**Kick-off memo: benchtop microcentrifuge**

Research and hospital labs keep a small centrifuge at each bench to pellet samples in capped plastic tubes. Ours should be a mid-priced machine that people trust and can keep clean. We plan 4,000 a year.

**Work**
- At least 16 tubes at once, 1.5 or 2 mL: body 10.8 mm, rim 13 x 1.2 mm, up to 39 mm below the rim.
- At least 14,000 x g at the tube tip, adjustable down to 100 x g.
- Timed runs to at least 25 minutes, and short spins for as long as the user asks.
- Full speed within 20 s; standstill within 30 s.

**Place**
- Footprint when shut no more than 310 x 240 mm, mains plug aside. It must open fully under a shelf 500 mm above the bench.
- One person carries it: 7 kg at most.
- 115 V mains through an IEC 60320 C14 inlet; rooms from 4 to 40 °C.

**Safety**
- IEC 61010-1 and 61010-2-020. A burst rotor stays inside.
- Rotor stress at top speed no more than a third of yield.
- The lid stays locked until the rotor stands still, also when the mains fails. Staff can then free it by hand.
- The locked lid withstands a 200 N upward pull at its front edge.

**Handling**
- The lid shuts with one hand, 25 N at most, and stays open by itself.
- The rotor comes out without tools. Rotor and cover withstand the autoclave at 121 °C.
- Spilled buffer must not reach the motor or the electrics. Surfaces are wiped with 70% ethanol.

**Making**
We assemble, wire and test in house and have a small machine shop. Our regular suppliers cover plastics and rubber, sheet metal, extrusions, castings and forgings, turned and milled parts, printed prototypes, springs, finishing, circuit boards and catalogue parts.

# The design

**What 14,000 x g asks for**

Force at the tube tip depends on radius and speed squared. A rotor with tips at 73.4 mm, turning at 14,000 rpm (1,466 rad/s), gives 1,466² x 0.0734 / 9.81 = 16,100 x g. At 1,000 rpm the same tip sees 82 x g, so a scale from 1,000 to 14,000 rpm covers the range.

A larger, slower rotor is possible. The 240 mm width would allow tips at about 87 mm and 12,800 rpm. For a fixed force, though, the stored energy rises with mass times radius, so it grows by at least a fifth, and the guard must catch it. I keep the rotor small: 156 mm across.

**Eighteen tubes at 45 degrees**

The tube mouths lie on a 46.5 mm radius. Eighteen places put them 2 x 46.5 x sin 10° = 16.1 mm apart. Their 15 mm seats leave about 1 mm of land, and 20 places would overlap. Eighteen also loads in opposite pairs.

Tubes tilted only 30 degrees from upright would bring the tips in to 65.5 mm and 14,350 x g, which leaves almost no margin. At 45 degrees there is margin, and a hand still reaches the caps.

**A light rotor built from pieces**

A solid turned block would put metal between the tubes where it only adds energy. Instead, a forged 6061-T6 shell with a 3 mm floor and a solid rim carries 18 thin sleeves, each with an 11.0 mm bore, 40 mm deep. A full tube with its sleeve, about 6 g at 60 mm radius, pulls outward with 0.006 x 0.06 x 1,466² = 770 N. The sleeve's flange sits in a countersink and its body in a reamed bore, so both share this load. Retaining compound only keeps the sleeves in during washing.

A bare ring at 78 mm radius carries 2,700 x (1,466 x 0.078)² = 35 MPa. With tubes and holes I estimate a peak of 63 MPa, against the allowed 276 / 3 = 92 MPa.

Three rivets join the shell to an aluminium hub. The hub sits on a spindle cone of 25 degrees half angle, too steep to stick. A 3 mm cross pin drives it and an M8 hand nut clamps it. The nut's grip is PPS-GF40 for the autoclave. The cover screws into the top of the nut.

**Motor under the rotor**

A motor beside the rotor would make a lower machine. The 176 mm guard and a 72 mm motor need 248 mm of the 310 mm length before any walls or controls, plus a belt and a second set of bearings. Height is cheaper here, so the motor stands under the rotor and drives it directly.

I estimate the full rotor's energy at 1.5 kJ. Reaching that in 20 s takes 75 W on average before air drag, so I buy a 170 W brush motor. It stands on three rubber mounts. A 15 ohm resistor bolted to the cast base takes the braking energy.

**Steel between the rotor and the user**

A plastic housing can't be trusted with 1.5 kJ. A drawn steel bowl, 1.5 mm thick, surrounds the rotor and is welded under a 3 mm steel plate. The plate lies 9 mm above the rotor's rim. Hinge and lock both screw to it, so steel holds the lid and the housing only encloses. The bowl stands on four aluminium posts. Its studs are welded on, so its floor has one hole only, for the drive.

A rubber boot closes that hole, and a rubber wedge closes the gap between bowl and deck throat. A drip shield lies between the front controls and the board.

**A lock that needs power only to open**

An electromagnet that holds the lid would let go when the mains fails. Here a spring pushes a steel latch into the neck of a striker on the lid, and a solenoid pushes it out. With the power off, a wire through a pinhole in the left side does the same.

A 200 N pull at the front edge acts 186.5 mm from the hinge and the striker 172.5 mm, so the latch takes 216 N. The striker's 3.5 mm neck sees 216 / 9.6 in tension and 216 x 2.4 / 4.2 in bending, about 146 MPa together. The lock sits 69 mm off centre, clear of the bowl. That puts a couple of 216 x 69 / 83 = 180 N on the two hinge lugs, which are therefore metal and stand on the steel plate.

Once released, a sprung plunger lifts the lid 8 mm. It then stands in the latch's way, so the lid switch stays open. A reed switch senses the lid itself as a second check.

**A lid that seals and breathes**

Soft foam, 3 mm thick and squeezed 0.8 mm, seals the lid: 540 x 3 mm at 10 kPa is 16 N, or 8 N at the front edge. The lift spring adds 5.7 N there. With latch friction, and less the lid's weight, I estimate 18 N to close.

The rotor acts as a fan. Air enters by the grip slot and a hole in the liner, and leaves by slits and vents at the rear. A rib across the lid keeps the two streams apart.

**Processes for 4,000 a year**

- Die casting: base and lid in A380, hinge plate in zinc. These need stiffness, threads or an earth path, and pay for their dies. Walls stay near 2.5 mm, with draft.
- Injection moulding: housing, deck, liner and drip shield in flame-retardant ABS, knobs in ABS. Bosses are cored.
- Laser cutting, with bends where needed: lock frame, latch, guard plate, motor plate, hinge bracket and dial plate. Each has one thickness.
- Turning: spindle, hub, striker, nut core, cover knob, posts and plunger.
- Forging for the shell, heading for the sleeves, spinning for the cover, pressing for the bowl, rubber moulding for boot and throat seal, overmoulding for the nut's grip, coiling for the two lock springs.

Motor, controls, switches, solenoid, inlet, mounts, foam and fasteners are bought.

**Building it from the base up**

Feet, mains parts, board, drip shield and resistor go on the base. The drive follows on its mounts, then the guard on its posts, then the ready-built lock. The balanced rotor goes in. The housing, with its controls fitted, is plugged in beside the machine and lowered. Deck and hinge plate are screwed to the guard plate. The lid comes last, on two pins that are pushed in by hand and held by keeper screws.

**Verdicts and weak spots**

- Tubes: met, 18.
- Force: met by geometry, 82 to 16,100 x g; speed holding to be tested.
- Timer: met by the clockwork's 30 minutes. Short spins: a button is fitted, but the board's program that must answer it isn't in the model yet.
- Run-up and stop: to be tested; estimates 14 s and 25 s.
- Footprint: met, 277 x 214 mm over the rocker switch.
- Shelf: met, 439 mm at the highest point of the lid's swing.
- Mass: met, 5.9 kg calculated.
- Mains inlet: met, a C14 with a 5 A fuse. Running on 115 V and room range: to be tested.
- Rotor stress: to be tested; estimate 63 MPa against 92.
- Burst containment and both standards: to be tested.
- Lock without power: met by the spring latch. Release by hand only at standstill: missed, because the pinhole works at any speed. Locking until standstill: to be tested with the board.
- 200 N pull: to be tested on the whole lid; the striker is at about 146 MPa.
- Closing force: to be tested; estimate 18 N.
- Lid stays open: met, it rests 10 degrees past upright.
- Rotor out without tools: met. Autoclave, spills and ethanol: to be tested.
- Price: not costed.

The open lid reaches 24 mm behind the housing, so the machine can't stand against a wall. The pinhole frees the lid at any speed, and a warning won't keep fingers off a turning rotor. Before the machine is released, it must give way to a hand release that works only once the rotor stands still. What has to be worked out is how that release senses, without mains power, that the rotor still turns, and how it then keeps the latch shut. The model still has the pinhole and lacks that release. I expect the mounts' main resonance near 550 rpm, below the lowest setting, but a weaker one near 1,900 rpm lies within the range. The drive's sway there with an uneven load has to be worked out before release; if it reaches the stop on the motor boot, the mounts must change or the board must skip that speed. Bare dial marks wouldn't show which speed or time is set, so figures are to be printed outside them in two-part ink: 2, 4, 6, 10, 12 and 14 thousand rpm, and 10, 20 and 30 minutes. The 8 is left out, because the plate ends 2 mm beyond its mark. So far only the marks are drawn. Bleach attacks the aluminium, so the manual must forbid it.

design.py (build123d, millimetres) builds the pieces and their assembly, and ends with product, the parts list, where each made piece names the folder of its shop programs. Its other words: bodies: what moves as one, the first standing still; joins: how the copies of a body hold; joints: a tree, each at 0 in the pose drawn; after: joints that move first; holds_by: the pair that keeps a setting, or hand, or load; loose: taken away before the rest moves; stops: copies that meet at the end of a range; followers: pushed along until they touch; springs: their two ends; order: each copy with the way it comes from, and how far; show: about six seconds of the product at work; comes_out: pulls right out; along: threaded on before the wire is fixed; yearly: how many are made in a year; spec: the ratings, loads, sizes and flows of such a product; harnesses: wires and cables with their ends, holds and runs, cut to length. Part 1 of 3:

FILE: design.py
import math

from build123d import *

# The rotor turns about Z, the controls face -X, and the mains switch faces -Y.
UP = (Align.CENTER, Align.CENTER, Align.MIN)
DOWN = (Align.CENTER, Align.CENTER, Align.MAX)


def tan(degrees):
    return math.tan(math.radians(degrees))


def polar(radius, degrees):
    return radius * math.cos(math.radians(degrees)), radius * math.sin(math.radians(degrees))


def mirrored(*points):
    return [(x, side * y) for x, y in points for side in (1, -1)]


# Housing
FRONT, REAR, WIDTH, SKIRT_R, SKIRT_Z = -170, 107, 212, 14, 29
LENGTH, MIDDLE = REAR - FRONT, (FRONT + REAR) / 2
WALL, DRAFT = 2.5, 1
LEDGE_Z, SLOPE = 54.5, 9
TOWER, TOWER_R, TOWER_Z, FRONT_LEAN, REAR_LEAN = 192, 22, 235.5, 3.8, 1.5
FLANGE_Z = TOWER_Z - WALL  # underside of the inner flange, which rests on the guard plate
OUTLET_Z, OUTLET, OUTLETS, OUTLET_PITCH = 130, (40, 3), 11, 8  # slots for the motor's air in the rear wall
LEDGE = Plane((FRONT, 0, LEDGE_Z), x_dir=(1, 0, tan(SLOPE)), z_dir=(-tan(SLOPE), 0, 1))
DIAL, DIAL_L, DIAL_W, DIAL_R, DIAL_T = LEDGE.location * Pos(33, 0), 50, 190, 8, 1
CONTROLS = {"timer": ((0, 61.5), 10), "speed": ((0, -61.5), 10), "button": ((-4, 0), 12), "lamp": ((16, 0), 6.5)}
SWEEP, HOLD, TIMER_TICKS, SPEED_TICKS, TICK_R = 280, -55, 31, 14, 19.5
PEG, PEG_D = (0, 9), 3  # keeps the timer's and the potentiometer's body from turning
KNOB_D, KNOB_TOP, SHAFT_D, SHAFT_FLAT, SHAFT_TOP = 29, 15, 6, 1.5, 12.8  # 6 mm shaft with a flat
JAW_D, JAW_Z, JAW_L = 8.6, 5, 5  # the knob's slit hub, which a spring ring closes on the shaft
PILOT = 3.1  # cored for 3.5 tapping screws in cast aluminium

# Base
FOOT_H, RIM_Z, TRAY_DRAFT, TRAY_IN, TRAY_WALL = 6, 36, 4, WALL + 0.7, 2.8
FLOOR_Z = FOOT_H + WALL
FEET = mirrored((-108, 82), (57, 82))
SIDE_SCREWS, SIDE_SCREW_Z, LUG_Y, LUG_T = mirrored((-81, 1), (55, 1)), 23.5, 98, 2.2
ROCKER_X, ROCKER_Z, ROCKER_HOLE = 17, 20.5, (28.4, 11)
INLET_Y, INLET_Z, INLET_HOLE = -68, 55, (27.4, 31.4)  # IEC 60320 C14 with fuse drawer
INLET_X, INLET_DRAFT = REAR - TRAY_IN, 0.7
BOARD_X, BOARD_Z, BOARD_L, BOARD_W, BOARD_T = -111, 16, 96, 140, 1.6
BOARD_HOLES = mirrored((-43, 65), (43, 65))
SHIELD_X, SHIELD_Z, SHIELD_L, SHIELD_W, SHIELD_T = -138, 27, 48, 164, 1.5
SHIELD_SCREWS, DRAINS = mirrored((SHIELD_X, 76)), mirrored((SHIELD_X, 88))
BRAKE, BRAKE_BODY, BRAKE_EAR, BRAKE_HOLES = (-8, 80), (76, 30, 13), 2, [(-44, 0), (44, 0)]
BRAKE_SCREWS = [(BRAKE[0] + x, BRAKE[1] + y) for x, y in BRAKE_HOLES]
EARTH_SCREWS, EARTH_Z, EARTH_DEPTH = [(84, -30), (84, 30), (84, 55)], 20, 9.5

# Drive
MOUNTS, MOUNT_H, MOUNT_TAP, SPRING_WASHER_T = [polar(55, a) for a in (0, 120, 240)], 15, 5, 1
PLATE_Z, PLATE_T, MOTOR_SCREWS, BOND_SCREW = FLOOR_Z + MOUNT_H, 3, [polar(25, a) for a in (45, 135, 225, 315)], polar(46, 50)
MOTOR_Z, MOTOR_D, MOTOR_H, MOTOR_SHAFT_D = PLATE_Z + PLATE_T, 72, 122, 8
NOSE_D, NOSE_Z, DUCT_D = 30, 170, 68
SPINDLE_Z, SPINDLE_D, SPINDLE_BORE, DRIP_D, DRIP_H = 174, 20, 18.5, 16.5, 2.5
HUB_Z, CONE_D, CONE_ANGLE, GUIDE_D, GUIDE_H = 185, 19, 25, 10, 18  # a cone too steep to stick
PIN_HOLE, PIN_D = 3, 3.04  # a coiled spring pin, 3.2 when free, drawn solid and sprung in
ROTOR_THREAD, ROTOR_PITCH, SPINDLE_TOP = 8, 1.25, 214.5

# Guard: a bowl with no screw holes in its floor, welded under a plate that carries hinge and lock
GUARD_W, GUARD_T = 184, 3
GUARD_Z, BOWL_H, BOWL_R, BOWL_T, BOWL_HOLE = FLANGE_Z - GUARD_T, 70, 88.2, 1.5, 40
BOWL_Z = GUARD_Z - BOWL_H
POST_D, BOWL_POSTS, BOWL_EARTH, BRACE, STUD_FLANGE = 12, mirrored((48, 48), (-48, 48)), (25, 57), (-67, -21), 0.8

# Rotor
ROTOR_Z, SHELL_T, SHELL_HOLE, FLOOR_R, RIM_R, RIM_ROUND, SKIRT_END = 206, 3, 18, 39, 62, 5.5, 78
PLACES, TUBE_ANGLE, MOUTH_R = 18, 45, 46.5
SLEEVE_BORE, SLEEVE_T, SLEEVE_DEPTH, SLEEVE_FLANGE = 11, 0.7, 40, 14.6  # for 1.5 and 2 mL tubes
RIVETS, RIVET_D, HUB_FLANGE_D, HUB_FLANGE_T = [polar(22, a) for a in (100, 220, 340)], 5, 60, 4
NUT_Z, NUT_H, NUT_CORE_D, GRIP_D, GRIP_TOP = ROTOR_Z + 0.5, 28.5, 14, 32, 22.5
COVER_T, HAT_D, HAT_H, STEM_D, STEM_SEAT, STEM_L = 1, 43, 13, 12, 5, 13
HAT_Z = NUT_Z + NUT_H + STEM_SEAT - COVER_T
COVER_Z = HAT_Z - HAT_H  # clears screw caps that stand 8 out of their sleeves

# Deck, lid and hinge
DECK_Z, THROAT_R, THROAT_H = TOWER_Z + WALL, 83, 40
ARROW_R, ARROW_ANGLE, ARROW = 95, 235, [(-2.5, -10), (2.5, -10), (2.5, 0), (6, 0), (0, 9), (-6, 0), (-2.5, 0)]  # raised; the rotor's way of turning
LID_Z, LID_H = DECK_Z + 1, 19
CEILING_Z = LID_Z + LID_H - WALL
LINER_Z, LINER_T, DISC_Z, DISC_R, AIR_HOLE_D = LID_Z + 0.5, 2, 236, 80, 66
LINER_SCREWS = mirrored((33, 55), (-33, 55))
SEAL_R, SEAL_W, SEAL_T, SEAL_GROOVE = 84.5, 3, 3, 0.7
PARTITION_X, SLIT_R, SLIT_W, SLIT_PITCH = 60, 82.2, 2.8, 27  # the chamber's air leaves by slits between the hinges
HINGE_X, HINGE_Z, HINGE_PIN_D, HINGE_PIN_L, LID_OPEN = 91.5, 251, 3, 10, 100
HINGE_Y, HINGE_T, HINGE_BORE, HINGE_SCREWS = 41.5, 3.4, 3.05, mirrored((85, 56))
FORK_R, FORK_OUT, BRACKET_X, BRACKET_T = 1.6, 3.15, 85.5, 3  # the pins lie in forks of the lid, which the bracket closes
FORK_Z, BRACKET_SCREWS = HINGE_Z - FORK_R, mirrored((BRACKET_X, HINGE_Y - 14.5), (BRACKET_X, HINGE_Y + 7))
PIN_Y, PIN_END, KEEPER_L = HINGE_Y - 1, HINGE_PIN_L / 2 + 0.3, 7  # each pin lies between a rib and the head of a keeper screw
KEEPERS = [Pos(x, y, HINGE_Z + 1.3) * Rot(Y=90) for x, y in mirrored((HINGE_X - 1.9, PIN_Y - PIN_END - 2.8))]
SHEET_T, BEND_R = 1.5, 1
GRIP_SLOT, GRIP_SLOT_Z = (140, 6), 248.5
LID_VENTS = [(0, 12), (15, 12), (-15, 12), (34, 21), (-34, 21)]

# Lid lock, in its own plane: X to the left side, Y up, Z to the rear
STRIKER_X, STRIKER_Y, STRIKER_Z, STRIKER_D, NECK_D, STRIKER_OUT = -81, 69, 244, 6.5, 3.5, 12
COLLAR_X, COLLAR_BORE, COLLAR_D, FLARE_D, STRIKER_THREAD, STRIKER_HOLE = STRIKER_X - 1, 9.4, 12, 10, 6, 11.5
LOCK = Plane.YZ.location * Pos(STRIKER_Y, GUARD_Z, STRIKER_X - STRIKER_OUT)
LOCK_SCREWS, FRAME_SCREWS, CLINCH_D = [(-73, STRIKER_Y + side * 15) for side in (1, -1)], [(-80, 82), (-84, 53)], 4.2
CATCH, TIP, PIVOT, PIVOT_HOLE, RELEASE = -8.5, -13.5, (-2.5, -40), 5.5, 4.5
FINGER = 6.6  # height of the latch's finger, which lies in the striker's neck; the frame's flange backs it against a pull
LATCH_T, PIVOT_L, BUSH_FLANGE, LATCH_BACK, PADDLE, WING = 2, 4.1, 0.75, -16, -20, (-50, -17)
LATCH_OUT = SHEET_T + 0.05 + BUSH_FLANGE
GUIDE, SPRING_SEAT, TAB, BRACE_Y = -15.5, -62, 5.75, -75  # the plunger's two guide tabs are also the latch's stops
PLUNGER_D, GUIDE_HOLE, LIFT = STRIKER_D, 6.6, 8
LATCH_SPRING_Y, LATCH_SPRING_L, LATCH_SPRING_D = -24, 15, 7
SOLENOID, SOLENOID_BODY, SOLENOID_SCREWS = (-62, -86), (40, 26, 20), [(-10, 7), (10, -7)]
SWITCH, SWITCH_SCREWS, SWITCH_TRAVEL = (-29, -102.5), [(5.15, -11.1), (-5.15, 11.1)], 1.7
STROKE = 3.5
PINHOLE_X, PINHOLE_Z = -73.5, 224
REED, REED_D, REED_L, MAGNET_D, MAGNET_H = (-60, 80), 8, 38, 6, 3  # a second switch sees the lid itself


def on_side(x, z, side):
    """The place on the tray's outer wall, with Z pointing outward."""
    y = WIDTH / 2 - TRAY_IN - (RIM_Z - z) * tan(TRAY_DRAFT)
    return Plane((x, side * y, z), x_dir=(1, 0, 0), z_dir=(0, side, -tan(TRAY_DRAFT))).location


SIDE_PLACES = [on_side(x, SIDE_SCREW_Z, side) for x, side in SIDE_SCREWS]


def on_dial(name):
    return DIAL * Pos(*CONTROLS[name][0])


def in_rotor(place):
    """The mouth of a sleeve, with Z pointing out of it."""
    return Rot(Z=place * 360 / PLACES) * Pos(MOUTH_R, 0, MOUTH_R - FLOOR_R) * Rot(Y=-TUBE_ANGLE)


def turned(profile):
    """A round body from its half section, as (radius, z)."""
    with BuildPart() as part:
        with BuildSketch(Plane.XZ):
            Polygon(*profile, align=None)
        revolve(axis=Axis.Z)
    return part.part


def rounded(corners):
    """A round body from the corners of its half section, as (radius, z, rounding)."""
    with BuildPart() as part:
        with BuildSketch(Plane.XZ) as section:
            Polygon(*[corner[:2] for corner in corners], align=None)
            for r, z, size in corners:
                if size:
                    fillet(section.vertices().sort_by_distance((r, z))[0], size)
        revolve(axis=Axis.Z)
    return part.part


def pad(length, width, root, end, corner=0.5, draft=DRAFT):
    """A drafted block that has these sizes at its end and grows toward its root."""
    with BuildPart() as part:
        for z, more in ((root, abs(end - root) * tan(draft)), (end, 0)):
            with BuildSketch(Plane.XY.offset(z)):
                RectangleRounded(length + 2 * more, width + 2 * more, corner + more)
        loft(ruled=True)
    return part.part


def boss(d, root, end, draft=DRAFT):
    """A drafted pin of diameter d at its end."""
    return turned([(0, root), (d / 2 + abs(end - root) * tan(draft), root), (d / 2, end), (0, end)])


def bend(start, end, t=SHEET_T, r=BEND_R):
    """A square bend upward from the edge of a sheet that lies on Z = 0, left of the line."""
    way = Vector(end) - Vector(start)
    with BuildPart() as part:
        with BuildSketch(Plane((*start, t + r), x_dir=way.cross(Vector(0, 0, 1)), z_dir=-way)):
            Circle(t + r)
            Circle(r, mode=Mode.SUBTRACT)
            Rectangle(t + r, t + r, align=(Align.MIN, Align.MAX), mode=Mode.INTERSECT)
        extrude(amount=-way.length)
    return part.part


def drawn(points, radii, t):
    """A round pressing from the line of its upper face."""
    with BuildPart() as part:
        with BuildSketch(Plane.XZ):
            with BuildLine():
                FilletPolyline(*points, radius=radii)
                offset(amount=t, side=Side.RIGHT)
            make_face()
        revolve(axis=Axis.Z)
    return part.part


def level(shape, z):
    return shape.edges().filter_by(Plane.XY).filter_by_position(Axis.Z, z - 0.01, z + 0.01)


def base_casting():
    with BuildPart() as part:
        with BuildSketch(Plane.XY.offset(RIM_Z)), Locations((MIDDLE, 0)):
            rim = RectangleRounded(LENGTH - 2 * TRAY_IN, WIDTH - 2 * TRAY_IN, SKIRT_R - TRAY_IN)
        extrude(amount=RIM_Z - FOOT_H, dir=(0, 0, -1), taper=TRAY_DRAFT)
        fillet(level(part, FOOT_H), 5)
        with BuildSketch(Plane.XY.offset(RIM_Z)), Locations((MIDDLE, 0)):
            RectangleRounded(rim.width - 2 * TRAY_WALL, rim.rectangle_height - 2 * TRAY_WALL, rim.radius - TRAY_WALL)
        extrude(amount=RIM_Z - FLOOR_Z, dir=(0, 0, -1), taper=2, mode=Mode.SUBTRACT)
        fillet(level(part, FLOOR_Z), 3)
        with Locations((INLET_X - TRAY_WALL / 2, INLET_Y)):  # panel for the inlet
            add(pad(TRAY_WALL - 80 * tan(INLET_DRAFT), 40, RIM_Z, RIM_Z + 40, draft=INLET_DRAFT))
        with Locations((FRONT + TRAY_IN + 0.7, 0)):  # land of the gate
            add(pad(1.3, 72, RIM_Z, RIM_Z - 2))
        board_screws = [(BOARD_X + x, y) for x, y in BOARD_HOLES]
        for places, top in ((FEET, 14), (board_screws, BOARD_Z), (SHIELD_SCREWS, SHIELD_Z), (EARTH_SCREWS, EARTH_Z)):
            with Locations(places):
                add(boss(7.5, FLOOR_Z, top, 2))
        with Locations(mirrored((10, 61))):  # floor ribs
            add(pad(130, 2, FLOOR_Z, FLOOR_Z + 5, 0.9, 3))
        add(boss(DUCT_D, FLOOR_Z, PLATE_Z - 2, 2))  # leads room air to the motor's fan
        add(boss(DUCT_D - 5.5, PLATE_Z - 2, FLOOR_Z, 2), mode=Mode.SUBTRACT)
        fillet([e for e in level(part, FLOOR_Z) if abs(e.center().Y) < 90 and FRONT + 10.5 < e.center().X < REAR - 14], 1)
        with Locations(FEET):
            add(boss(PILOT, FOOT_H, 14), mode=Mode.SUBTRACT)
        with Locations([(*p, BOARD_Z) for p in board_screws] + [(*p, SHIELD_Z) for p in SHIELD_SCREWS]):
            add(boss(PILOT, 0, -8.6), mode=Mode.SUBTRACT)
        with Locations(EARTH_SCREWS):
            add(boss(2.5, EARTH_Z, EARTH_Z - 7), mode=Mode.SUBTRACT)
        with BuildSketch(Plane.XY.offset(FOOT_H)):
            with Locations(BOWL_POSTS + DRAINS):
                Circle(2.75)
            with Locations(MOUNTS + BRAKE_SCREWS):
                Circle(2.25)
            with GridLocations(8, 0, 5, 1):  # air inlets
                SlotOverall(46, 4, rotation=90)
        extrude(amount=WALL, mode=Mode.SUBTRACT)
        with Locations((ROCKER_X, -WIDTH / 2 + 5, ROCKER_Z)):
            Box(ROCKER_HOLE[0], 10, ROCKER_HOLE[1], mode=Mode.SUBTRACT)
        with Locations((INLET_X, INLET_Y, INLET_Z)):
            Box(10, *INLET_HOLE, mode=Mode.SUBTRACT)
    return part.part


def make_base():
    with BuildPart() as part:
        add(base_casting())
        with Locations(SIDE_PLACES):
            Cylinder(2.75, 8, mode=Mode.SUBTRACT)
        with Locations([(*p, EARTH_Z) for p in EARTH_SCREWS]):
            Hole(2, EARTH_DEPTH)
    return part.part


def make_drip_shield():  # a gutter under the controls, which ends beyond the board
    with BuildPart() as part:
        add(pad(SHIELD_L, SHIELD_W, 0, SHIELD_T))
        with GridLocations(SHIELD_L - SHIELD_T, 0, 2, 1):
            add(pad(SHIELD_T - 0.2, SHIELD_W - 1.2, SHIELD_T, SHIELD_T + 3))
        with Locations([(0, y, SHIELD_T) for _, y in SHIELD_SCREWS]):
            Hole(1.9)
    return part.part


def housing_body(inset, top):
    """Skirt and tower as one solid, inset from their outer faces."""
    with BuildPart() as part:
        with BuildSketch(Plane.XY.offset(SKIRT_Z)), Locations((MIDDLE, 0)):
            RectangleRounded(LENGTH - 2 * inset, WIDTH - 2 * inset, SKIRT_R - inset)
        extrude(amount=80, taper=DRAFT)
        split(bisect_by=LEDGE.offset(-inset), keep=Keep.BOTTOM)
        fillet(part.faces().sort_by(Axis.Z)[-1].edges(), max(2.5 - inset, 0.8))
        for z in (RIM_Z, top):
            front, rear, side = (TOWER / 2 - inset + (TOWER_Z - z) * tan(a) for a in (FRONT_LEAN, REAR_LEAN, DRAFT))
            with BuildSketch(Plane.XY.offset(z)), Locations(((rear - front) / 2, 0)):
                RectangleRounded(front + rear, 2 * side, TOWER_R - inset)
        loft(ruled=True)
        ledge = part.faces().filter_by(LEDGE).sort_by(SortBy.AREA)[-1]
        fillet(ledge.inner_wires()[0].edges(), 3 - 0.6 * inset)
    return part.part


def inlet_notch():
    return Pos(REAR, INLET_Y) * pad(10, 33, SKIRT_Z - 1, INLET_Z + 18.5, 1, 3)


def air_outlets():
    with BuildPart() as part:
        with BuildSketch(Plane.YZ.offset(TOWER / 2 - 2)), Locations((0, OUTLET_Z)), GridLocations(OUTLET_PITCH, 0, OUTLETS, 1):
            SlotOverall(*OUTLET, rotation=90)
        extrude(amount=8)
    return part.part


def housing_moulding():
    with BuildPart() as part:
        add(housing_body(0, TOWER_Z))
        add(housing_body(WALL, FLANGE_Z), mode=Mode.SUBTRACT)
        with Locations(DIAL):
            add(pad(DIAL_L + 2, DIAL_W + 2, -WALL, -WALL - DIAL_T, DIAL_R, 30))
            add(pad(DIAL_L + 0.4, DIAL_W + 0.4, 0, -DIAL_T, DIAL_R, SLOPE + 1), mode=Mode.SUBTRACT)
        for x, side in SIDE_SCREWS:  # pointed lugs inside the tray, with ribs that end above its rim
            top = LEDGE_Z + (x - FRONT) * tan(SLOPE) - 0.5
            with Locations((x, side * LUG_Y)):
                add(pad(12, LUG_T, top, SIDE_SCREW_Z - 5.5, draft=0.5))
                add(pad(12 - 1.2, LUG_T - 1.2, SIDE_SCREW_Z - 5.5, SIDE_SCREW_Z - 8.5, 0.2, 11))
            with Locations((x, side * (WIDTH / 2 - 5))):
                add(pad(1.4, 6, top - 1.5, RIM_Z + 1, draft=0.5))
        with BuildSketch(Plane.XY.offset(TOWER_Z)):
            add(hinge_outline(2))
            Rectangle(TOWER - 2 * WALL, TOWER, mode=Mode.INTERSECT)
            Circle(BOWL_R - 1)
            with Locations((COLLAR_X, STRIKER_Y), REED):
                Circle(COLLAR_D / 2 + 0.5)
            with Locations(LOCK_SCREWS):
                Circle(2)
        extrude(amount=-WALL, mode=Mode.SUBTRACT)
        add([inlet_notch(), air_outlets()], mode=Mode.SUBTRACT)
    return part.part


def make_housing():
    with BuildPart() as part:
        add(housing_moulding())
        with Locations(SIDE_PLACES):
            Cylinder(2.5, 8, align=DOWN, mode=Mode.SUBTRACT)
        for name, (_, d) in CONTROLS.items():
            with Locations(on_dial(name)):
                Cylinder(d / 2 + 0.1, 10, mode=Mode.SUBTRACT)
        with Locations([on_dial(name) * Pos(*PEG) for name in ("timer", "speed")]):
            Cylinder(PEG_D / 2 + 0.1, 10, mode=Mode.SUBTRACT)
        with Locations(Location((PINHOLE_X, TOWER / 2, PINHOLE_Z), (90, 0, 0))):  # release by a wire
            Cylinder(1, 10, mode=Mode.SUBTRACT)
    return part.part


def hinge_outline(more):
    with BuildSketch() as sketch:
        with Locations((TOWER / 2, 0)):
            Rectangle(25 + more, 126 + 2 * more, align=(Align.MAX, Align.CENTER))
        Circle(THROAT_R + WALL - more, mode=Mode.SUBTRACT)
    return sketch.sketch


def make_deck():
    inside = TOWER - 2 * WALL - 0.8
    with BuildPart() as part:
        with BuildSketch(Plane.XY.offset(TOWER_Z)):
            RectangleRounded(TOWER - 1, TOWER - 1, TOWER_R - 0.5)
        extrude(amount=WALL, taper=DRAFT)
        fillet(level(part, DECK_Z), 0.6)
        with BuildSketch(Plane.XY.offset(TOWER_Z)):  # seat of the hinge plate
            add(hinge_outline(1.5))
            RectangleRounded(inside, inside, TOWER_R - WALL, mode=Mode.INTERSECT)
        extrude(amount=-WALL)
        add(boss(2 * (THROAT_R + WALL) - 2 * (THROAT_H - WALL) * tan(DRAFT), TOWER_Z, DECK_Z - THROAT_H))
        add(boss(2 * THROAT_R - 2 * THROAT_H * tan(DRAFT), DECK_Z, DECK_Z - THROAT_H), mode=Mode.SUBTRACT)
        fillet(level(part, DECK_Z).filter_by(GeomType.CIRCLE).sort_by(SortBy.LENGTH)[-1], 0.6)
        with BuildSketch(Plane.XY.offset(DECK_Z)), PolarLocations(ARROW_R, 1, ARROW_ANGLE):
            Polygon(*ARROW, align=None)
        extrude(amount=0.3, taper=20)
        with Locations((COLLAR_X, STRIKER_Y)):
            add(boss(COLLAR_D, DECK_Z, DECK_Z + 1))
            add(boss(COLLAR_D, TOWER_Z, FLANGE_Z))
            add(boss(COLLAR_BORE, DECK_Z + 1, FLANGE_Z, 0.5), mode=Mode.SUBTRACT)
        with BuildSketch(Plane.XY.offset(DECK_Z)):
            add(hinge_outline(0.2))
        extrude(amount=-WALL, mode=Mode.SUBTRACT)
        with Locations([(*p, DECK_Z) for p in HINGE_SCREWS]):
            Hole(4.6)
        with Locations([(*p, DECK_Z) for p in LOCK_SCREWS]):
            CounterSinkHole(1.7, 3.4, counter_sink_angle=90)
    return part.part


def make_throat_seal():  # a wedge from the throat's end to the bowl's wall, which leaves a wipe no crevice
    inner, wall = THROAT_R - THROAT_H * tan(DRAFT), BOWL_R - BOWL_T - (GUARD_Z - DECK_Z + THROAT_H + 4) * tan(DRAFT)
    outer = inner + WALL + WALL * tan(DRAFT)
    return turned([(inner, 0), (outer, 0), (outer + 4 * tan(DRAFT), 4), (outer + 1, 4), (outer + 1, -1), (wall + 0.4, -3.6), (wall + 0.4, -4.2), (wall - 0.1, -4.2)])


def hinge_casting():
    reach = 3.6  # the lid's top edge stops on the lug's back
    with BuildPart() as part:
        with BuildSketch(Plane.XY.offset(DECK_Z)):
            add(hinge_outline(0))
        extrude(amount=-WALL)
        with BuildPart(mode=Mode.PRIVATE) as lug:
            with BuildSketch(Plane.XZ):
                with Locations((HINGE_X, HINGE_Z)):
                    Circle(reach)
                rise = HINGE_Z - DECK_Z
                Polygon((HINGE_X - 8, DECK_Z), (HINGE_X + reach + rise * tan(1.2), DECK_Z), (HINGE_X + reach, HINGE_Z), (HINGE_X - reach, HINGE_Z), align=None)
            extrude(amount=HINGE_T, both=True)
            add(pad(2 * TOWER, HINGE_T - 2 * (rise + reach) * tan(DRAFT), DECK_Z, HINGE_Z + reach), mode=Mode.INTERSECT)
        with Locations(mirrored((0, HINGE_Y))):
            add(lug.part)
        with Locations(HINGE_SCREWS):
            add(boss(8, TOWER_Z, FLANGE_Z, 2))
        fillet([e for face in part.faces().filter_by(Plane.XY) for wire in face.inner_wires() for e in wire.edges() if e.center().X < HINGE_X + reach], 0.5)
        with Locations([(*p, DECK_Z) for p in HINGE_SCREWS]):
            CounterSinkHole(2.2, 3.8, counter_sink_angle=90)
    return part.part


def make_hinge_plate():
    with BuildPart() as part:
        add(hinge_casting())
        with Locations(Location((HINGE_X, 0, HINGE_Z), (90, 0, 0))):
            Cylinder(HINGE_BORE / 2, TOWER, mode=Mode.SUBTRACT)
    return part.part


def lid_vents():
    return [Pos(TOWER / 2, y) * pad(10, width - 1.5, LID_Z - 1, CEILING_Z, draft=2.5) for y, width in LID_VENTS]


def grip_slot():
    return Pos(-TOWER / 2, 0, GRIP_SLOT_Z) * Plane.YZ.location * pad(*GRIP_SLOT, -10, 4, 1, 3)


def lid_relief():  # the rear edge swings 1 clear of the deck
    return Pos(HINGE_X + 50.5, 0) * pad(100, 2 * TOWER, LID_Z - 1, LID_Z + 1, draft=30)


def lid_fork():
    with BuildPart() as part:
        with Locations((HINGE_X - 4.5, 0)):
            add(pad(16, 2.6, CEILING_Z, FORK_Z, draft=2))
        with BuildSketch(Plane.XZ), Locations((HINGE_X, FORK_Z)):
            SlotCenterPoint((0, 0), (0, FORK_R), 2 * FORK_R)
        extrude(amount=3, both=True, mode=Mode.SUBTRACT)
    return part.part


def lid_casting():
    liner_top = LINER_Z + LINER_T
    with BuildPart() as part:
        with BuildSketch(Plane.XY.offset(LID_Z)):
            RectangleRounded(TOWER, TOWER, TOWER_R)
        extrude(amount=LID_H, taper=DRAFT)
        fillet(level(part, LID_Z + LID_H), 2)
        with BuildSketch(Plane.XY.offset(LID_Z)):
            RectangleRounded(TOWER - 2 * WALL, TOWER - 2 * WALL, TOWER_R - WALL)
        extrude(amount=LID_H - WALL, taper=2, mode=Mode.SUBTRACT)
        for places, d, end in ((LINER_SCREWS, 7, liner_top), ([REED], MAGNET_D + 3.5, liner_top), (BRACKET_SCREWS, 7, FORK_Z), ([(STRIKER_X, STRIKER_Y)], 11, STRIKER_Z)):
            with Locations(places):
                add(boss(d, CEILING_Z, end, 2))
        with GridLocations(102, 17, 2, 3):  # air guides
            add(pad(38, 1.5, CEILING_Z, liner_top, 0.7, 2))
        with Locations(mirrored((0, SEAL_R + SEAL_W / 2))):  # ribs behind the seal
            add(pad(100, 1.5, CEILING_Z, liner_top, 0.7, 2))
        with Locations((PARTITION_X, 0)):  # parts the air that comes in at the front from that which leaves at the rear
            add(pad(1.5, TOWER - WALL, CEILING_Z, liner_top, 0.7, 2))
        fillet(level(part, CEILING_Z), 1)
        with Locations(LINER_SCREWS):
            add(boss(PILOT, liner_top, liner_top + 8.4), mode=Mode.SUBTRACT)
        with Locations((STRIKER_X, STRIKER_Y)):
            add(boss(4, STRIKER_Z, STRIKER_Z + STRIKER_HOLE - 0.5), mode=Mode.SUBTRACT)
        with Locations(REED):
            add(boss(MAGNET_D + 0.1, liner_top, liner_top + MAGNET_H + 0.1), mode=Mode.SUBTRACT)
        add([*lid_vents(), grip_slot(), lid_relief()], mode=Mode.SUBTRACT)
        with Locations(mirrored((0, HINGE_Y - FORK_OUT), (0, HINGE_Y + FORK_OUT))):
            add(lid_fork())
        with Locations(mirrored((HINGE_X - 0.5, PIN_Y + PIN_END + 1))):
            add(pad(7, 1.9, CEILING_Z, FORK_Z))
        with Locations([(place.position.X - KEEPER_L / 2, place.position.Y) for place in KEEPERS]):
            add(pad(KEEPER_L - 0.2, 10, CEILING_Z, FORK_Z))
        with Locations(BRACKET_SCREWS):
            add(boss(PILOT, FORK_Z, FORK_Z + 7), mode=Mode.SUBTRACT)
    return part.part


def make_lid():
    with BuildPart() as part:
        add(lid_casting())
        with Locations((STRIKER_X, STRIKER_Y, STRIKER_Z)):
            Cylinder(STRIKER_THREAD / 2, STRIKER_HOLE, align=UP, mode=Mode.SUBTRACT)
        with Locations(KEEPERS):
            Cylinder(1.5, KEEPER_L + 1, align=DOWN, mode=Mode.SUBTRACT)
    return part.part


def make_liner():
    inside, top = TOWER - 2 * WALL - 1, LINER_Z + LINER_T
    with BuildPart() as part:
        with BuildSketch(Plane.XY.offset(LINER_Z)):
            RectangleRounded(inside, inside, TOWER_R - WALL - 0.5)
            with Locations(mirrored((HINGE_X, HINGE_Y))):
                Rectangle(19, HINGE_T + 2, mode=Mode.SUBTRACT)
            with Locations((STRIKER_X, STRIKER_Y)):  # passes the striker's nut
                Circle(7.5, mode=Mode.SUBTRACT)
            for turn in (-SLIT_PITCH, 0, SLIT_PITCH):
                SlotArc(CenterArc((0, 0), SLIT_R, turn - SLIT_PITCH / 2 + 2, SLIT_PITCH - 4, mode=Mode.PRIVATE), SLIT_W, mode=Mode.SUBTRACT)
        extrude(amount=LINER_T)
        add(make_ring(2 * (SEAL_R + SEAL_W + 0.2), 2 * (SEAL_R - 0.2), LINER_Z, LINER_Z + SEAL_GROOVE), mode=Mode.SUBTRACT)
        add(boss(2 * DISC_R, LINER_Z, DISC_Z, 10))
        add(boss(2 * (DISC_R - LINER_T), top, DISC_Z + LINER_T, 10), mode=Mode.SUBTRACT)
        fillet(level(part, DISC_Z), 1.5)
        with Locations(LINER_SCREWS):
            add(boss(7.5, DISC_Z + LINER_T, top))
        with Locations((PARTITION_X, 0)):
            add(pad(1.3, 103, DISC_Z + LINER_T, top))
        with Locations([Location((*p, DISC_Z), (180, 0, 0)) for p in LINER_SCREWS]):
            CounterSinkHole(1.9, 3.7, counter_sink_angle=90)
        with Locations((0, 0, top)):
            Hole(AIR_HOLE_D / 2)
    return part.part


def make_hinge_bracket():
    with BuildPart() as part:
        with BuildSketch():
            with Locations((BRACKET_X, 0)):
                RectangleRounded(14.6, 2 * HINGE_Y + 26, 1)
            with Locations(mirrored((HINGE_X, HINGE_Y))):
                SlotOverall(16, HINGE_T + 0.6, mode=Mode.SUBTRACT)
            with Locations(BRACKET_SCREWS):
                Circle(1.9, mode=Mode.SUBTRACT)
        extrude(amount=BRACKET_T)
    return part.part


STRIKER_L = STRIKER_Z - LOCK.position.Z - TIP
STRIKER = [(0, 8), (STRIKER_THREAD / 2 - 0.7, 8), (STRIKER_THREAD / 2, 7.3), (STRIKER_THREAD / 2, -6), (STRIKER_D / 2, -6.5)] + [
    (d / 2, z - STRIKER_L) for d, z in ((STRIKER_D, CATCH - TIP + FINGER + 3.7), (NECK_D, CATCH - TIP + FINGER + 0.7), (NECK_D, CATCH - TIP - 0.1), (STRIKER_D, CATCH - TIP - 0.1), (STRIKER_D, 3.5), (3, 0), (0, 0))]
TOMMY_D, TOMMY_Z = 2, -9


def make_striker():  # M6, set for height and locked by its nut before the liner goes on
    with BuildPart() as part:
        add(turned(STRIKER))
        with Locations((0, 0, TOMMY_Z)):
            Cylinder(TOMMY_D / 2, 2 * STRIKER_D, rotation=(90, 0, 0), mode=Mode.SUBTRACT)
    return part.part


def across(y):
    """The sketch plane of a flange at height y of the lock."""
    return Plane.XZ.offset(-y)


def make_lock_frame():
    root, back = SHEET_T + BEND_R, STRIKER_X - STRIKER_OUT
    edge, left, window, brace = 9, -22, LATCH_BACK - LATCH_SPRING_L, BRACE[1] - STRIKER_Y
    relief, foot, shelf = -TAB - 1.5, SPRING_SEAT + BEND_R, BRACE_Y - root
    with BuildPart() as part:
        with BuildSketch():
            Polygon((edge, -root), (-45, -root), (-45, -72), (brace + 8, -72), (brace + 8, shelf - 1), (brace + 6, shelf - 1), (brace + 6, shelf),
                    (brace - 6, shelf), (brace - 6, -99), (-42, -99), (-42, -119), (-12, -119), (relief, foot - 10), (relief, foot + 1), (-TAB, foot + 1),
                    (-TAB, foot), (TAB, foot), (TAB, GUIDE - 18), (relief, GUIDE - 18), (relief, GUIDE + 2), (-TAB, GUIDE + 2), (-TAB, GUIDE + BEND_R),
                    (TAB, GUIDE + BEND_R), (TAB, GUIDE + 2), (edge, GUIDE + 6), align=None)
            with Locations((window, LATCH_SPRING_Y)):
                Rectangle(LATCH_SPRING_L + 1, LATCH_SPRING_D + 1, align=(Align.MIN, Align.CENTER), mode=Mode.SUBTRACT)
                Rectangle(4, 3, align=(Align.MIN, Align.CENTER))
            with Locations(PIVOT):
                Circle(1.5, mode=Mode.SUBTRACT)
            with Locations([Vector(SWITCH) + p for p in SWITCH_SCREWS]):  # the switch is set in slots
                SlotOverall(6.2, 3.2, mode=Mode.SUBTRACT)
            with Locations([Vector(SOLENOID) + p for p in SOLENOID_SCREWS]):
                Circle(1.7, mode=Mode.SUBTRACT)
        extrude(amount=SHEET_T)
        with BuildSketch(across(0)):
            Polygon((left, root), (edge, root), (edge, 5), (18.5, 8), (18.5, 18), (left + 5, 18), (left, 13), align=None)
            with Locations((0, COLLAR_X - back)):
                Circle(FLARE_D / 2, mode=Mode.SUBTRACT)
            with Locations([(y - STRIKER_Y, x - back) for x, y in FRAME_SCREWS]):
                Circle(CLINCH_D / 2, mode=Mode.SUBTRACT)
        for y in (GUIDE, SPRING_SEAT):
            with BuildSketch(across(y)):
                Polygon((-TAB, root), (TAB, root), (TAB, STRIKER_OUT + 5.5), (-TAB, STRIKER_OUT + 5.5), align=None)
                with Locations((0, STRIKER_OUT)):
                    Circle(GUIDE_HOLE / 2, mode=Mode.SUBTRACT)
        with BuildSketch(across(BRACE_Y)):  # set between two nuts on a stud of the bowl
            Polygon((brace - 6, root), (brace + 6, root), (brace + 6, BRACE[0] - back + 6), (brace - 6, BRACE[0] - back + 6), align=None)
            with Locations((brace, BRACE[0] - back)):
                Circle(2.5, mode=Mode.SUBTRACT)
        extrude(amount=SHEET_T)
        add([bend((edge, -root), (left, -root)), bend((brace + 6, shelf), (brace - 6, shelf)), *[bend((-TAB, y + BEND_R), (TAB, y + BEND_R)) for y in (GUIDE, SPRING_SEAT)]])
    return part.part


LATCH_BEND_R = LATCH_BACK - PADDLE - LATCH_T


def make_latch():  # its wing balances tail and solenoid rod against a jolt
    root, top, out = LATCH_T + LATCH_BEND_R, CATCH + FINGER, STRIKER_OUT - LATCH_OUT
    inner, tail, end, eye = -NECK_D / 2 - root, SOLENOID[1] + 4, SWITCH[1] + 5, 5.5
    stop = -TAB - (PIVOT[1] - SPRING_SEAT + SHEET_T) * tan(RELEASE)
    with BuildPart() as part:
        with BuildSketch():
            Polygon((inner, top), (WING[0], top), WING, (LATCH_BACK, WING[1]), (LATCH_BACK, end), (stop, end), (stop, PIVOT[1] - eye),
                    (PIVOT[0], PIVOT[1] - eye), (PIVOT[0], PIVOT[1] + eye), (inner, PIVOT[1] + 10), align=None)
            with Locations(PIVOT):
                Circle(eye)
                Circle(PIVOT_HOLE / 2, mode=Mode.SUBTRACT)
            with Locations((LATCH_BACK, LATCH_SPRING_Y)):
                Rectangle(4, 2.5, align=(Align.MAX, Align.CENTER))
            with Locations((LATCH_BACK, tail)):
                Rectangle(1.5, 2, align=(Align.MIN, Align.MIN), mode=Mode.SUBTRACT)
        extrude(amount=LATCH_T)
        with BuildSketch(Plane.YZ.offset(inner + LATCH_BEND_R)):
            Polygon((top, root), (top, out + 11), (CATCH, out + 11), (CATCH, root), align=None)
        extrude(amount=LATCH_T, dir=(1, 0, 0))
        with BuildSketch(Plane.YZ.offset(PADDLE)):
            Polygon((end, root), (tail, root), (tail, 13), (end, 13), align=None)
        extrude(amount=LATCH_T)
        add([bend((inner, CATCH), (inner, top), LATCH_T, LATCH_BEND_R), bend((LATCH_BACK, tail), (LATCH_BACK, end), LATCH_T, LATCH_BEND_R)])
    return part.part


CLIP_T, CLIP_D, CLIP_GROOVE = 0.7, 5, 0.75  # DIN 6799 size 5
CLIP_Z, PLUNGER_L = GUIDE - SHEET_T - LIFT - TIP - CLIP_T, TIP - SPRING_SEAT + LIFT + 3.5
LIFT_SPRING = dict(wire=0.7, outer=8.2, active_coils=14, free_length=53.5, fitted_length=TIP + CLIP_Z - SPRING_SEAT)
LATCH_SPRING = dict(wire=0.6, outer=LATCH_SPRING_D, active_coils=6, free_length=24, fitted_length=LATCH_SPRING_L)


def make_lift_plunger():
    with BuildPart() as part:
        Cylinder(PLUNGER_D / 2, PLUNGER_L, align=DOWN)
        chamfer(part.edges().filter_by(GeomType.CIRCLE), 0.3)
        add(make_ring(PLUNGER_D + 1, CLIP_D, CLIP_Z, CLIP_Z + CLIP_GROOVE), mode=Mode.SUBTRACT)
    return part.part


def make_spring(wire, outer, fitted_length, **_):
    return turned([(outer / 2 - wire, 0), (outer / 2, 0), (outer / 2, fitted_length), (outer / 2 - wire, fitted_length)])


POST_L, POST_TAP, POST_SINK = BOWL_Z - FLOOR_Z, 14, 8.5


def make_post():  # M5 at both ends, and sunk at the top for the stud's flange
    with BuildPart() as part:
        Cylinder(POST_D / 2, POST_L, align=UP)
        chamfer(part.edges().filter_by(GeomType.CIRCLE), 0.5)
        with Locations(Rot(X=180)):
            Hole(2.5, POST_TAP)
        with Locations(Pos(Z=POST_L)):
            CounterSinkHole(2.5, POST_SINK / 2, POST_TAP, 90)
    return part.part


BOWL = [(BOWL_HOLE / 2, BOWL_T), (BOWL_R - BOWL_T - BOWL_H * tan(DRAFT), BOWL_T), (BOWL_R - BOWL_T, BOWL_H)], 12, BOWL_T
GUARD_TAPS = {4: HINGE_SCREWS, 3: LOCK_SCREWS, REED_D: [REED]}


def make_bowl():
    return drawn(*BOWL)


def guard_blank():
    with BuildPart() as part:
        with BuildSketch():
            RectangleRounded(GUARD_W, GUARD_W, TOWER_R - (TOWER - GUARD_W) / 2)
            Circle(BOWL_R - BOWL_T, mode=Mode.SUBTRACT)
            with Locations((COLLAR_X, STRIKER_Y)):  # guides the striker past the latch
                SlotOverall(COLLAR_BORE, STRIKER_D + 0.5, mode=Mode.SUBTRACT)
        extrude(amount=GUARD_T)
    return part.part


def make_guard_plate():
    with BuildPart() as part:
        add(guard_blank())
        with Locations(Pos(COLLAR_X, STRIKER_Y) * Rot(X=180)):  # leads the striker's head back into the slot
            CounterSinkHole(STRIKER_D / 2, FLARE_D / 2, counter_sink_angle=90)
        with Locations([(*p, GUARD_T) for p in FRAME_SCREWS]):
            CounterSinkHole(1.7, 3.4, counter_sink_angle=90)
        for d, places in GUARD_TAPS.items():
            with Locations([(*p, GUARD_T) for p in places]):
                Hole(d / 2)
    return part.part


def make_boot():
    """Seals the bowl to the motor's nose, on which it is stretched 5%. Its collar stands in the spindle's drip recess, and its bead stops the drive's sway"""
    r, nose, top, collar, t = BOWL_HOLE / 2 + 0.2, NOSE_D / 2 - 0.8, NOSE_Z - BOWL_Z, SPINDLE_Z + DRIP_H - 1 - BOWL_Z, 1.2
    bead, neck = NOSE_D / 2 + 3, 6
    return turned([(bead, -1.5), (r + 4, -1.5), (r + 4, 0), (r, 0), (r, BOWL_T), (r + 1.2, BOWL_T), (r + 1.2, 2.2), (r, 3.5), (r, top), (r - t, top + t),
                   (neck + t, top + t), (neck + t, collar), (neck, collar), (neck, top), (nose, top), (nose, top - 3), (nose + t, top - 3), (nose + t, top),
                   (r - t - 0.5, top), (r - t, top - 0.5), (r - t, 3), (bead, 2)])


def make_motor_plate():
    with BuildPart() as part:
        with BuildSketch() as sketch:
            Circle(MOTOR_D / 2 + 2)
            for x, y in MOUNTS + [BOND_SCREW]:
                SlotCenterPoint((x / 2, y / 2), (x, y), 18)
            fillet([v for v in sketch.vertices() if abs(Vector(v).length - MOTOR_D / 2 - 2) < 0.01], 4)
            Circle(18, mode=Mode.SUBTRACT)
            with Locations(MOUNTS + MOTOR_SCREWS + [BOND_SCREW]):
                Circle(2.25, mode=Mode.SUBTRACT)
        extrude(amount=PLATE_T)
    return part.part


def on_cone(d):
    """The place at which the rotor's seat is d across, from the hub's origin."""
    return d / 2, (CONE_D - d) / 2 / tan(CONE_ANGLE)


CONE_Z, SPINDLE_L = HUB_Z - SPINDLE_Z, SPINDLE_TOP - SPINDLE_Z
DRIVE_PIN_Z, RELIEF = CONE_Z + 3, 2.5
SPINDLE = [(ROTOR_THREAD / 2 - 0.8, SPINDLE_L), (ROTOR_THREAD / 2, SPINDLE_L - 0.8), *[(r, CONE_Z + z) for r, z in (
    (ROTOR_THREAD / 2, GUIDE_H + RELIEF), (3.1, GUIDE_H + RELIEF), (3.1, GUIDE_H), (GUIDE_D / 2 - 0.02, GUIDE_H), on_cone(GUIDE_D - 0.04), on_cone(SPINDLE_D))], (SPINDLE_D / 2, 0)]


def make_spindle():  # pressed on the motor shaft and pinned through it
    with BuildPart() as part:
        add(turned([(0, SPINDLE_L), *SPINDLE, (0, 0)]))
        add(stacked((DRIP_D, 0, DRIP_H), (MOTOR_SHAFT_D, DRIP_H, SPINDLE_BORE)), mode=Mode.SUBTRACT)
        with Locations((0, 0, DRIVE_PIN_Z)):
            Cylinder(PIN_HOLE / 2, SPINDLE_D, rotation=(90, 0, 0), mode=Mode.SUBTRACT)
    return part.part


HUB_H, HUB_D, HUB_SEAT = NUT_Z - HUB_Z, 26, ROTOR_Z - SHELL_T - HUB_Z
HUB_SKIRT = 4  # a rotor that perches on the drive pin stands too high for its nut to start
HUB_SLOT = PIN_HOLE + 0.5, HUB_SKIRT + 5.5
HUB_OUTSIDE = [(HUB_D / 2, -HUB_SKIRT), (HUB_D / 2, HUB_SEAT - HUB_FLANGE_T - 2), (HUB_D / 2 + 2, HUB_SEAT - HUB_FLANGE_T), (HUB_FLANGE_D / 2, HUB_SEAT - HUB_FLANGE_T),
               (HUB_FLANGE_D / 2, HUB_SEAT), (SHELL_HOLE / 2 - 0.02, HUB_SEAT), (SHELL_HOLE / 2 - 0.02, HUB_H)]
HUB_BORE = [(SPINDLE_D / 2 + 0.25, -HUB_SKIRT), on_cone(SPINDLE_D + 0.5), on_cone(GUIDE_D), (GUIDE_D / 2, HUB_H)]


def make_hub():
    with BuildPart() as part:
        add(turned([*HUB_OUTSIDE, *HUB_BORE[::-1]]))
        with Locations((0, 0, -HUB_SKIRT)):
            Box(HUB_SLOT[0], HUB_D + 2, HUB_SLOT[1], align=UP, mode=Mode.SUBTRACT)
        with Locations([(*p, HUB_H) for p in RIVETS]):
            Hole(RIVET_D / 2 + 0.05)
    return part.part


# The rim is solid down to the floor's underside, so that each sleeve lies in a long bore
SLEEVE_HOLE, BORE_L, SEAT_D, SEAT_DEPTH, SEAT_SLOPE = 12.5, 30, 15, 0.1, 31  # the flange lies in a 118 degree countersink
SKIRT_TOP, SKIRT_UNDER, SKIRT_FOOT = 66.5, 63.3, -14  # the radii at which the skirt's two cones cut the floor's plane, and its lowest z
SHELL = [(SHELL_HOLE / 2, 0, 0), (FLOOR_R, 0, 4), (RIM_R, RIM_R - FLOOR_R, RIM_ROUND), (RIM_R, SKIRT_TOP - RIM_R, 4), (SKIRT_END, SKIRT_TOP - SKIRT_END, 0),
         (SKIRT_END, SKIRT_FOOT, 0), (SKIRT_UNDER - SKIRT_FOOT, SKIRT_FOOT, 0), (SKIRT_UNDER + SHELL_T, -SHELL_T, 3), (SHELL_HOLE / 2, -SHELL_T, 0)]

SLEEVE_R, SLEEVE_SEAT = SLEEVE_BORE / 2 + SLEEVE_T, SLEEVE_T - SEAT_DEPTH - (SEAT_D - SLEEVE_FLANGE) / 2 * tan(SEAT_SLOPE)
SLEEVE = [(0, -SLEEVE_DEPTH, 0), (SLEEVE_BORE / 2, -SLEEVE_DEPTH, 5), (SLEEVE_BORE / 2, 0, 0.5), (SLEEVE_FLANGE / 2, 0, 0), (SLEEVE_FLANGE / 2, -SLEEVE_T, 0),
          (SLEEVE_R, -SLEEVE_T - (SLEEVE_FLANGE / 2 - SLEEVE_R) * tan(SEAT_SLOPE), 0), (SLEEVE_R, -SLEEVE_DEPTH - SLEEVE_T, 5 + SLEEVE_T), (0, -SLEEVE_DEPTH - SLEEVE_T, 0)]
COVER = [(STEM_D / 2 + 0.03, HAT_H + COVER_T), (HAT_D / 2, HAT_H + COVER_T), (HAT_D / 2 + 1, COVER_T), (RIM_R + 1.5, COVER_T), (RIM_R + 2, ROTOR_Z + 7 - COVER_Z)], [3, 4, 6], COVER_T


def make_shell():
    with BuildPart() as part:
        add(rounded(SHELL))
        with Locations([in_rotor(k) * Pos(Z=-SEAT_DEPTH) for k in range(PLACES)]):
            CounterSinkHole(SLEEVE_HOLE / 2, SEAT_D / 2, BORE_L, 180 - 2 * SEAT_SLOPE)
        with Locations(RIVETS):
            Hole(RIVET_D / 2 + 0.05, SHELL_T)
    return part.part


def make_sleeve():
    return rounded(SLEEVE)


def make_cover():
    return drawn(*COVER)


COVER_HEAD, STAKE_R, STAKE_T = [(0, 3.5), (17.5, 3.5), (18.5, 2.5), (18.5, 0), (STEM_D / 2, 0)], STEM_D / 2 + 0.7, 0.7
COVER_STEM = [(STEM_D / 2 - 0.5, -STEM_SEAT), (3.1, -STEM_SEAT), (3.1, -STEM_SEAT - 2), (ROTOR_THREAD / 2, -STEM_SEAT - 2),
              (ROTOR_THREAD / 2, 0.8 - STEM_L), (ROTOR_THREAD / 2 - 0.8, -STEM_L), (0, -STEM_L)]
NUT_FLANGE = 18, 3
NUT_CORE = [(NUT_CORE_D / 2 - 1, NUT_H), (NUT_CORE_D / 2, NUT_H - 1), (NUT_CORE_D / 2, NUT_FLANGE[1]), (NUT_FLANGE[0] / 2, NUT_FLANGE[1]), (NUT_FLANGE[0] / 2, 0)]


def make_cover_knob():  # staked into the cover; its M8 stem seats on the rotor nut, so that the hand can't dish the cover
    return turned([*COVER_HEAD, (STEM_D / 2, -COVER_T), (STAKE_R, -COVER_T), (STAKE_R, -COVER_T - STAKE_T), (COVER_STEM[0][0], -COVER_T - STAKE_T), *COVER_STEM])


def make_nut_core():  # M8
    r = ROTOR_THREAD / 2
    return turned([*NUT_CORE, (r + 0.5, 0), (r, 0.5), (r, NUT_H - 0.5), (r + 0.5, NUT_H)])


def ribbed_cap(d, bottom, top, ribs, ribs_top, hub, webs_end):
    """A hollow knob with a hub, four webs inside and gripping ribs outside."""
    ceiling = top - 2.2
    with BuildPart() as part:
        add(boss(d - 1, bottom, top))
        fillet(level(part, top), 0.6)
        with PolarLocations(d / 2 - 0.55, ribs):
            add(boss(1.2, bottom, ribs_top))
        add(boss(d - 5, bottom, ceiling), mode=Mode.SUBTRACT)
        fillet(level(part, ceiling), 0.8)
        add(hub)
        with PolarLocations(0, 2, 45, 180):
            add(pad(d - 4, 1.1, ceiling, webs_end, 0.3, 0.5))
    return part.part


def make_nut_grip():
    with BuildPart() as part:
        add(ribbed_cap(GRIP_D, 1.5, GRIP_TOP, 44, 14, boss(NUT_CORE_D + 4, GRIP_TOP, NUT_FLANGE[1]), 6.5))
        Cylinder(NUT_CORE_D / 2, GRIP_TOP, align=UP, mode=Mode.SUBTRACT)
    return part.part


def flatted(d, flat, bottom, top, draft=0):
    with BuildPart() as part:
        with BuildSketch(Plane.XY.offset(bottom)):
            Circle(d / 2)
            split(bisect_by=Plane.YZ.offset(flat), keep=Keep.BOTTOM)
        extrude(amount=top - bottom, taper=draft)
    return part.part


def make_knob():
    with BuildPart() as part:
        add(ribbed_cap(KNOB_D, 1, KNOB_TOP, 40, KNOB_TOP - 0.8, boss(JAW_D, KNOB_TOP, JAW_Z, 0.5), JAW_Z + JAW_L))
        with Locations((-KNOB_D / 2 - 0.5, 0)):
            add(pad(4, 1.6, 1, 4, 0.7, 5))
        add(flatted(SHAFT_D + 0.06, SHAFT_FLAT + 0.03, JAW_Z, SHAFT_TOP, 0.5), mode=Mode.SUBTRACT)
        add(pad(1, JAW_D + 2, JAW_Z, JAW_Z + JAW_L, 0.2), mode=Mode.SUBTRACT)
    return part.part


def ticks():
    """The inner and outer end of each mark on the dial plate."""
    marks = [(name, k * SWEEP / (count - 1), 2.5 if k % every else 4) for name, count, every in (("timer", TIMER_TICKS, 2), ("speed", SPEED_TICKS, 1)) for k in range(count)]
    return [[Vector(CONTROLS[name][0]) + polar(r, SWEEP / 2 - turn) for r in (TICK_R, TICK_R + length)] for name, turn, length in marks + [("timer", HOLD, 2.5)]]


def make_dial_plate():
    with BuildPart() as part:
        with BuildSketch():
            RectangleRounded(DIAL_L, DIAL_W, DIAL_R)
            for place, d in CONTROLS.values():
                with Locations(place):
                    Circle(d / 2 + 0.5, mode=Mode.SUBTRACT)
        extrude(amount=DIAL_T)
        with BuildSketch(Plane.XY.offset(DIAL_T)):
            for inner, outer in ticks():
                SlotCenterPoint((inner + outer) / 2, outer, 0.5)
        extrude(amount=-0.3, mode=Mode.SUBTRACT)
    return part.part


def make_board():
    with BuildPart() as part:
        with BuildSketch():
            Rectangle(BOARD_L, BOARD_W)
            with Locations(BOARD_HOLES):
                Circle(1.85, mode=Mode.SUBTRACT)
        extrude(amount=BOARD_T)
    return part.part


# Bought parts, drawn by their outsides; rocker and button also with what the finger works against
PANEL_T = WALL + DIAL_T
SHEAR_MODULUS = 81500  # of spring steel

# Inside the push switch: the return spring holds the button's collar against the bush
BUTTON_TRAVEL, BUTTON_FOOT, BUTTON_COLLAR_D, BUTTON_COLLAR_T, BUTTON_SEAT = 2.5, -7.5, 11, 1, -14
BUTTON_SPRING = dict(wire=0.5, outer=6, active_coils=4.5, free_length=12.3, fitted_length=10)
BUTTON_POCKET = BUTTON_SPRING["outer"] + 0.3, BUTTON_SEAT, BUTTON_SEAT + BUTTON_SPRING["fitted_length"]

# Inside the mains switch: for each pole, a sprung plunger in the rocker's stem snaps over the crest of a contact blade
THROW, TRUNNION_D, POLES, ROCKER_W, ROCKER_STEM_T, ROCKER_STEM_L = 20, 2, mirrored((0, 2)), 8.2, 4.4, 11.5
TOGGLE_D, TOGGLE_L, TOGGLE_SEAT, CREST, BLADE_SLOPE, BLADE_W, BLADE_T = 2.8, 5.5, 1, 12.5, 30, 3, 0.5
TOGGLE_TIP = (polar(CREST, BLADE_SLOPE)[0] - TOGGLE_D / 2) / math.cos(math.radians(BLADE_SLOPE + THROW / 2)) + TOGGLE_D / 2
ROCKER_SPRING = dict(wire=0.25, outer=2.6, active_coils=8, free_length=13.3, fitted_length=TOGGLE_SEAT + TOGGLE_TIP - TOGGLE_L)
ROCKER_LEAN = Rot(Y=-THROW / 2)
WELL_X = (ROCKER_LEAN * Pos(ROCKER_STEM_T / 2, 0, -ROCKER_STEM_L)).position.X  # the stem stops on the walls of its well


def stacked(*steps):
    """Cylinders along Z, as (diameter, from, to)."""
    with BuildPart() as part:
        for d, low, high in steps:
            with Locations((0, 0, low)):
                Cylinder(d / 2, high - low, align=UP)
    return part.part


def make_screw(d, length, head_d, head_h=0):
    """A cross-recessed screw: pan head, or countersunk if it has no head height."""
    head = [(head_d / 2, 0), (head_d / 2, 0.45 * head_h), (0.42 * head_d, 0.8 * head_h), (0.29 * head_d, head_h)] if head_h else [(head_d / 2, 0)]
    neck = 0 if head_h else (d - head_d) / 2
    with BuildPart() as part:
        add(turned([(0, -length), (0.38 * d, -length), (d / 2, 0.12 * d - length), (d / 2, neck), *head, (0, head_h)]))
        with BuildSketch(Plane.XY.offset(head_h)):
            for angle in (0, 90):
                Rectangle(0.55 * head_d, 0.22 * d, rotation=angle)
        extrude(amount=-0.35 * d, mode=Mode.SUBTRACT)
    return part.part


def make_nut(d, flats, height):
    with BuildPart() as part:
        with BuildSketch():
            RegularPolygon(flats / 2, 6, major_radius=False)
            Circle(d / 2, mode=Mode.SUBTRACT)
        extrude(amount=height)
    return part.part


def make_ring(outer, bore, low, high):
    return turned([(bore / 2, low), (outer / 2, low), (outer / 2, high), (bore / 2, high)])


def make_flanged_nut(d, shank_d, shank, body_d, body):
    return make_ring(shank_d, d, -shank, 0) + make_ring(body_d, d, 0, body)


def make_clip(groove, outer):
    with BuildPart() as part:
        add(make_ring(outer, groove, 0, CLIP_T))
        Box(outer, 0.85 * groove, 2, align=(Align.MIN, Align.CENTER, Align.CENTER), mode=Mode.SUBTRACT)
    return part.part


def make_foot():
    return turned([(1.9, FOOT_H), (13.5, FOOT_H), (12.5, 0), (4, 0), (4, FOOT_H - 2), (1.9, FOOT_H - 2)])


def make_mount():
    with BuildPart() as part:
        Cylinder(7.5, MOUNT_H, align=UP)
        with Locations(Pos(Z=MOUNT_H), Rot(X=180)):
            Hole(2, MOUNT_TAP)
    return part.part
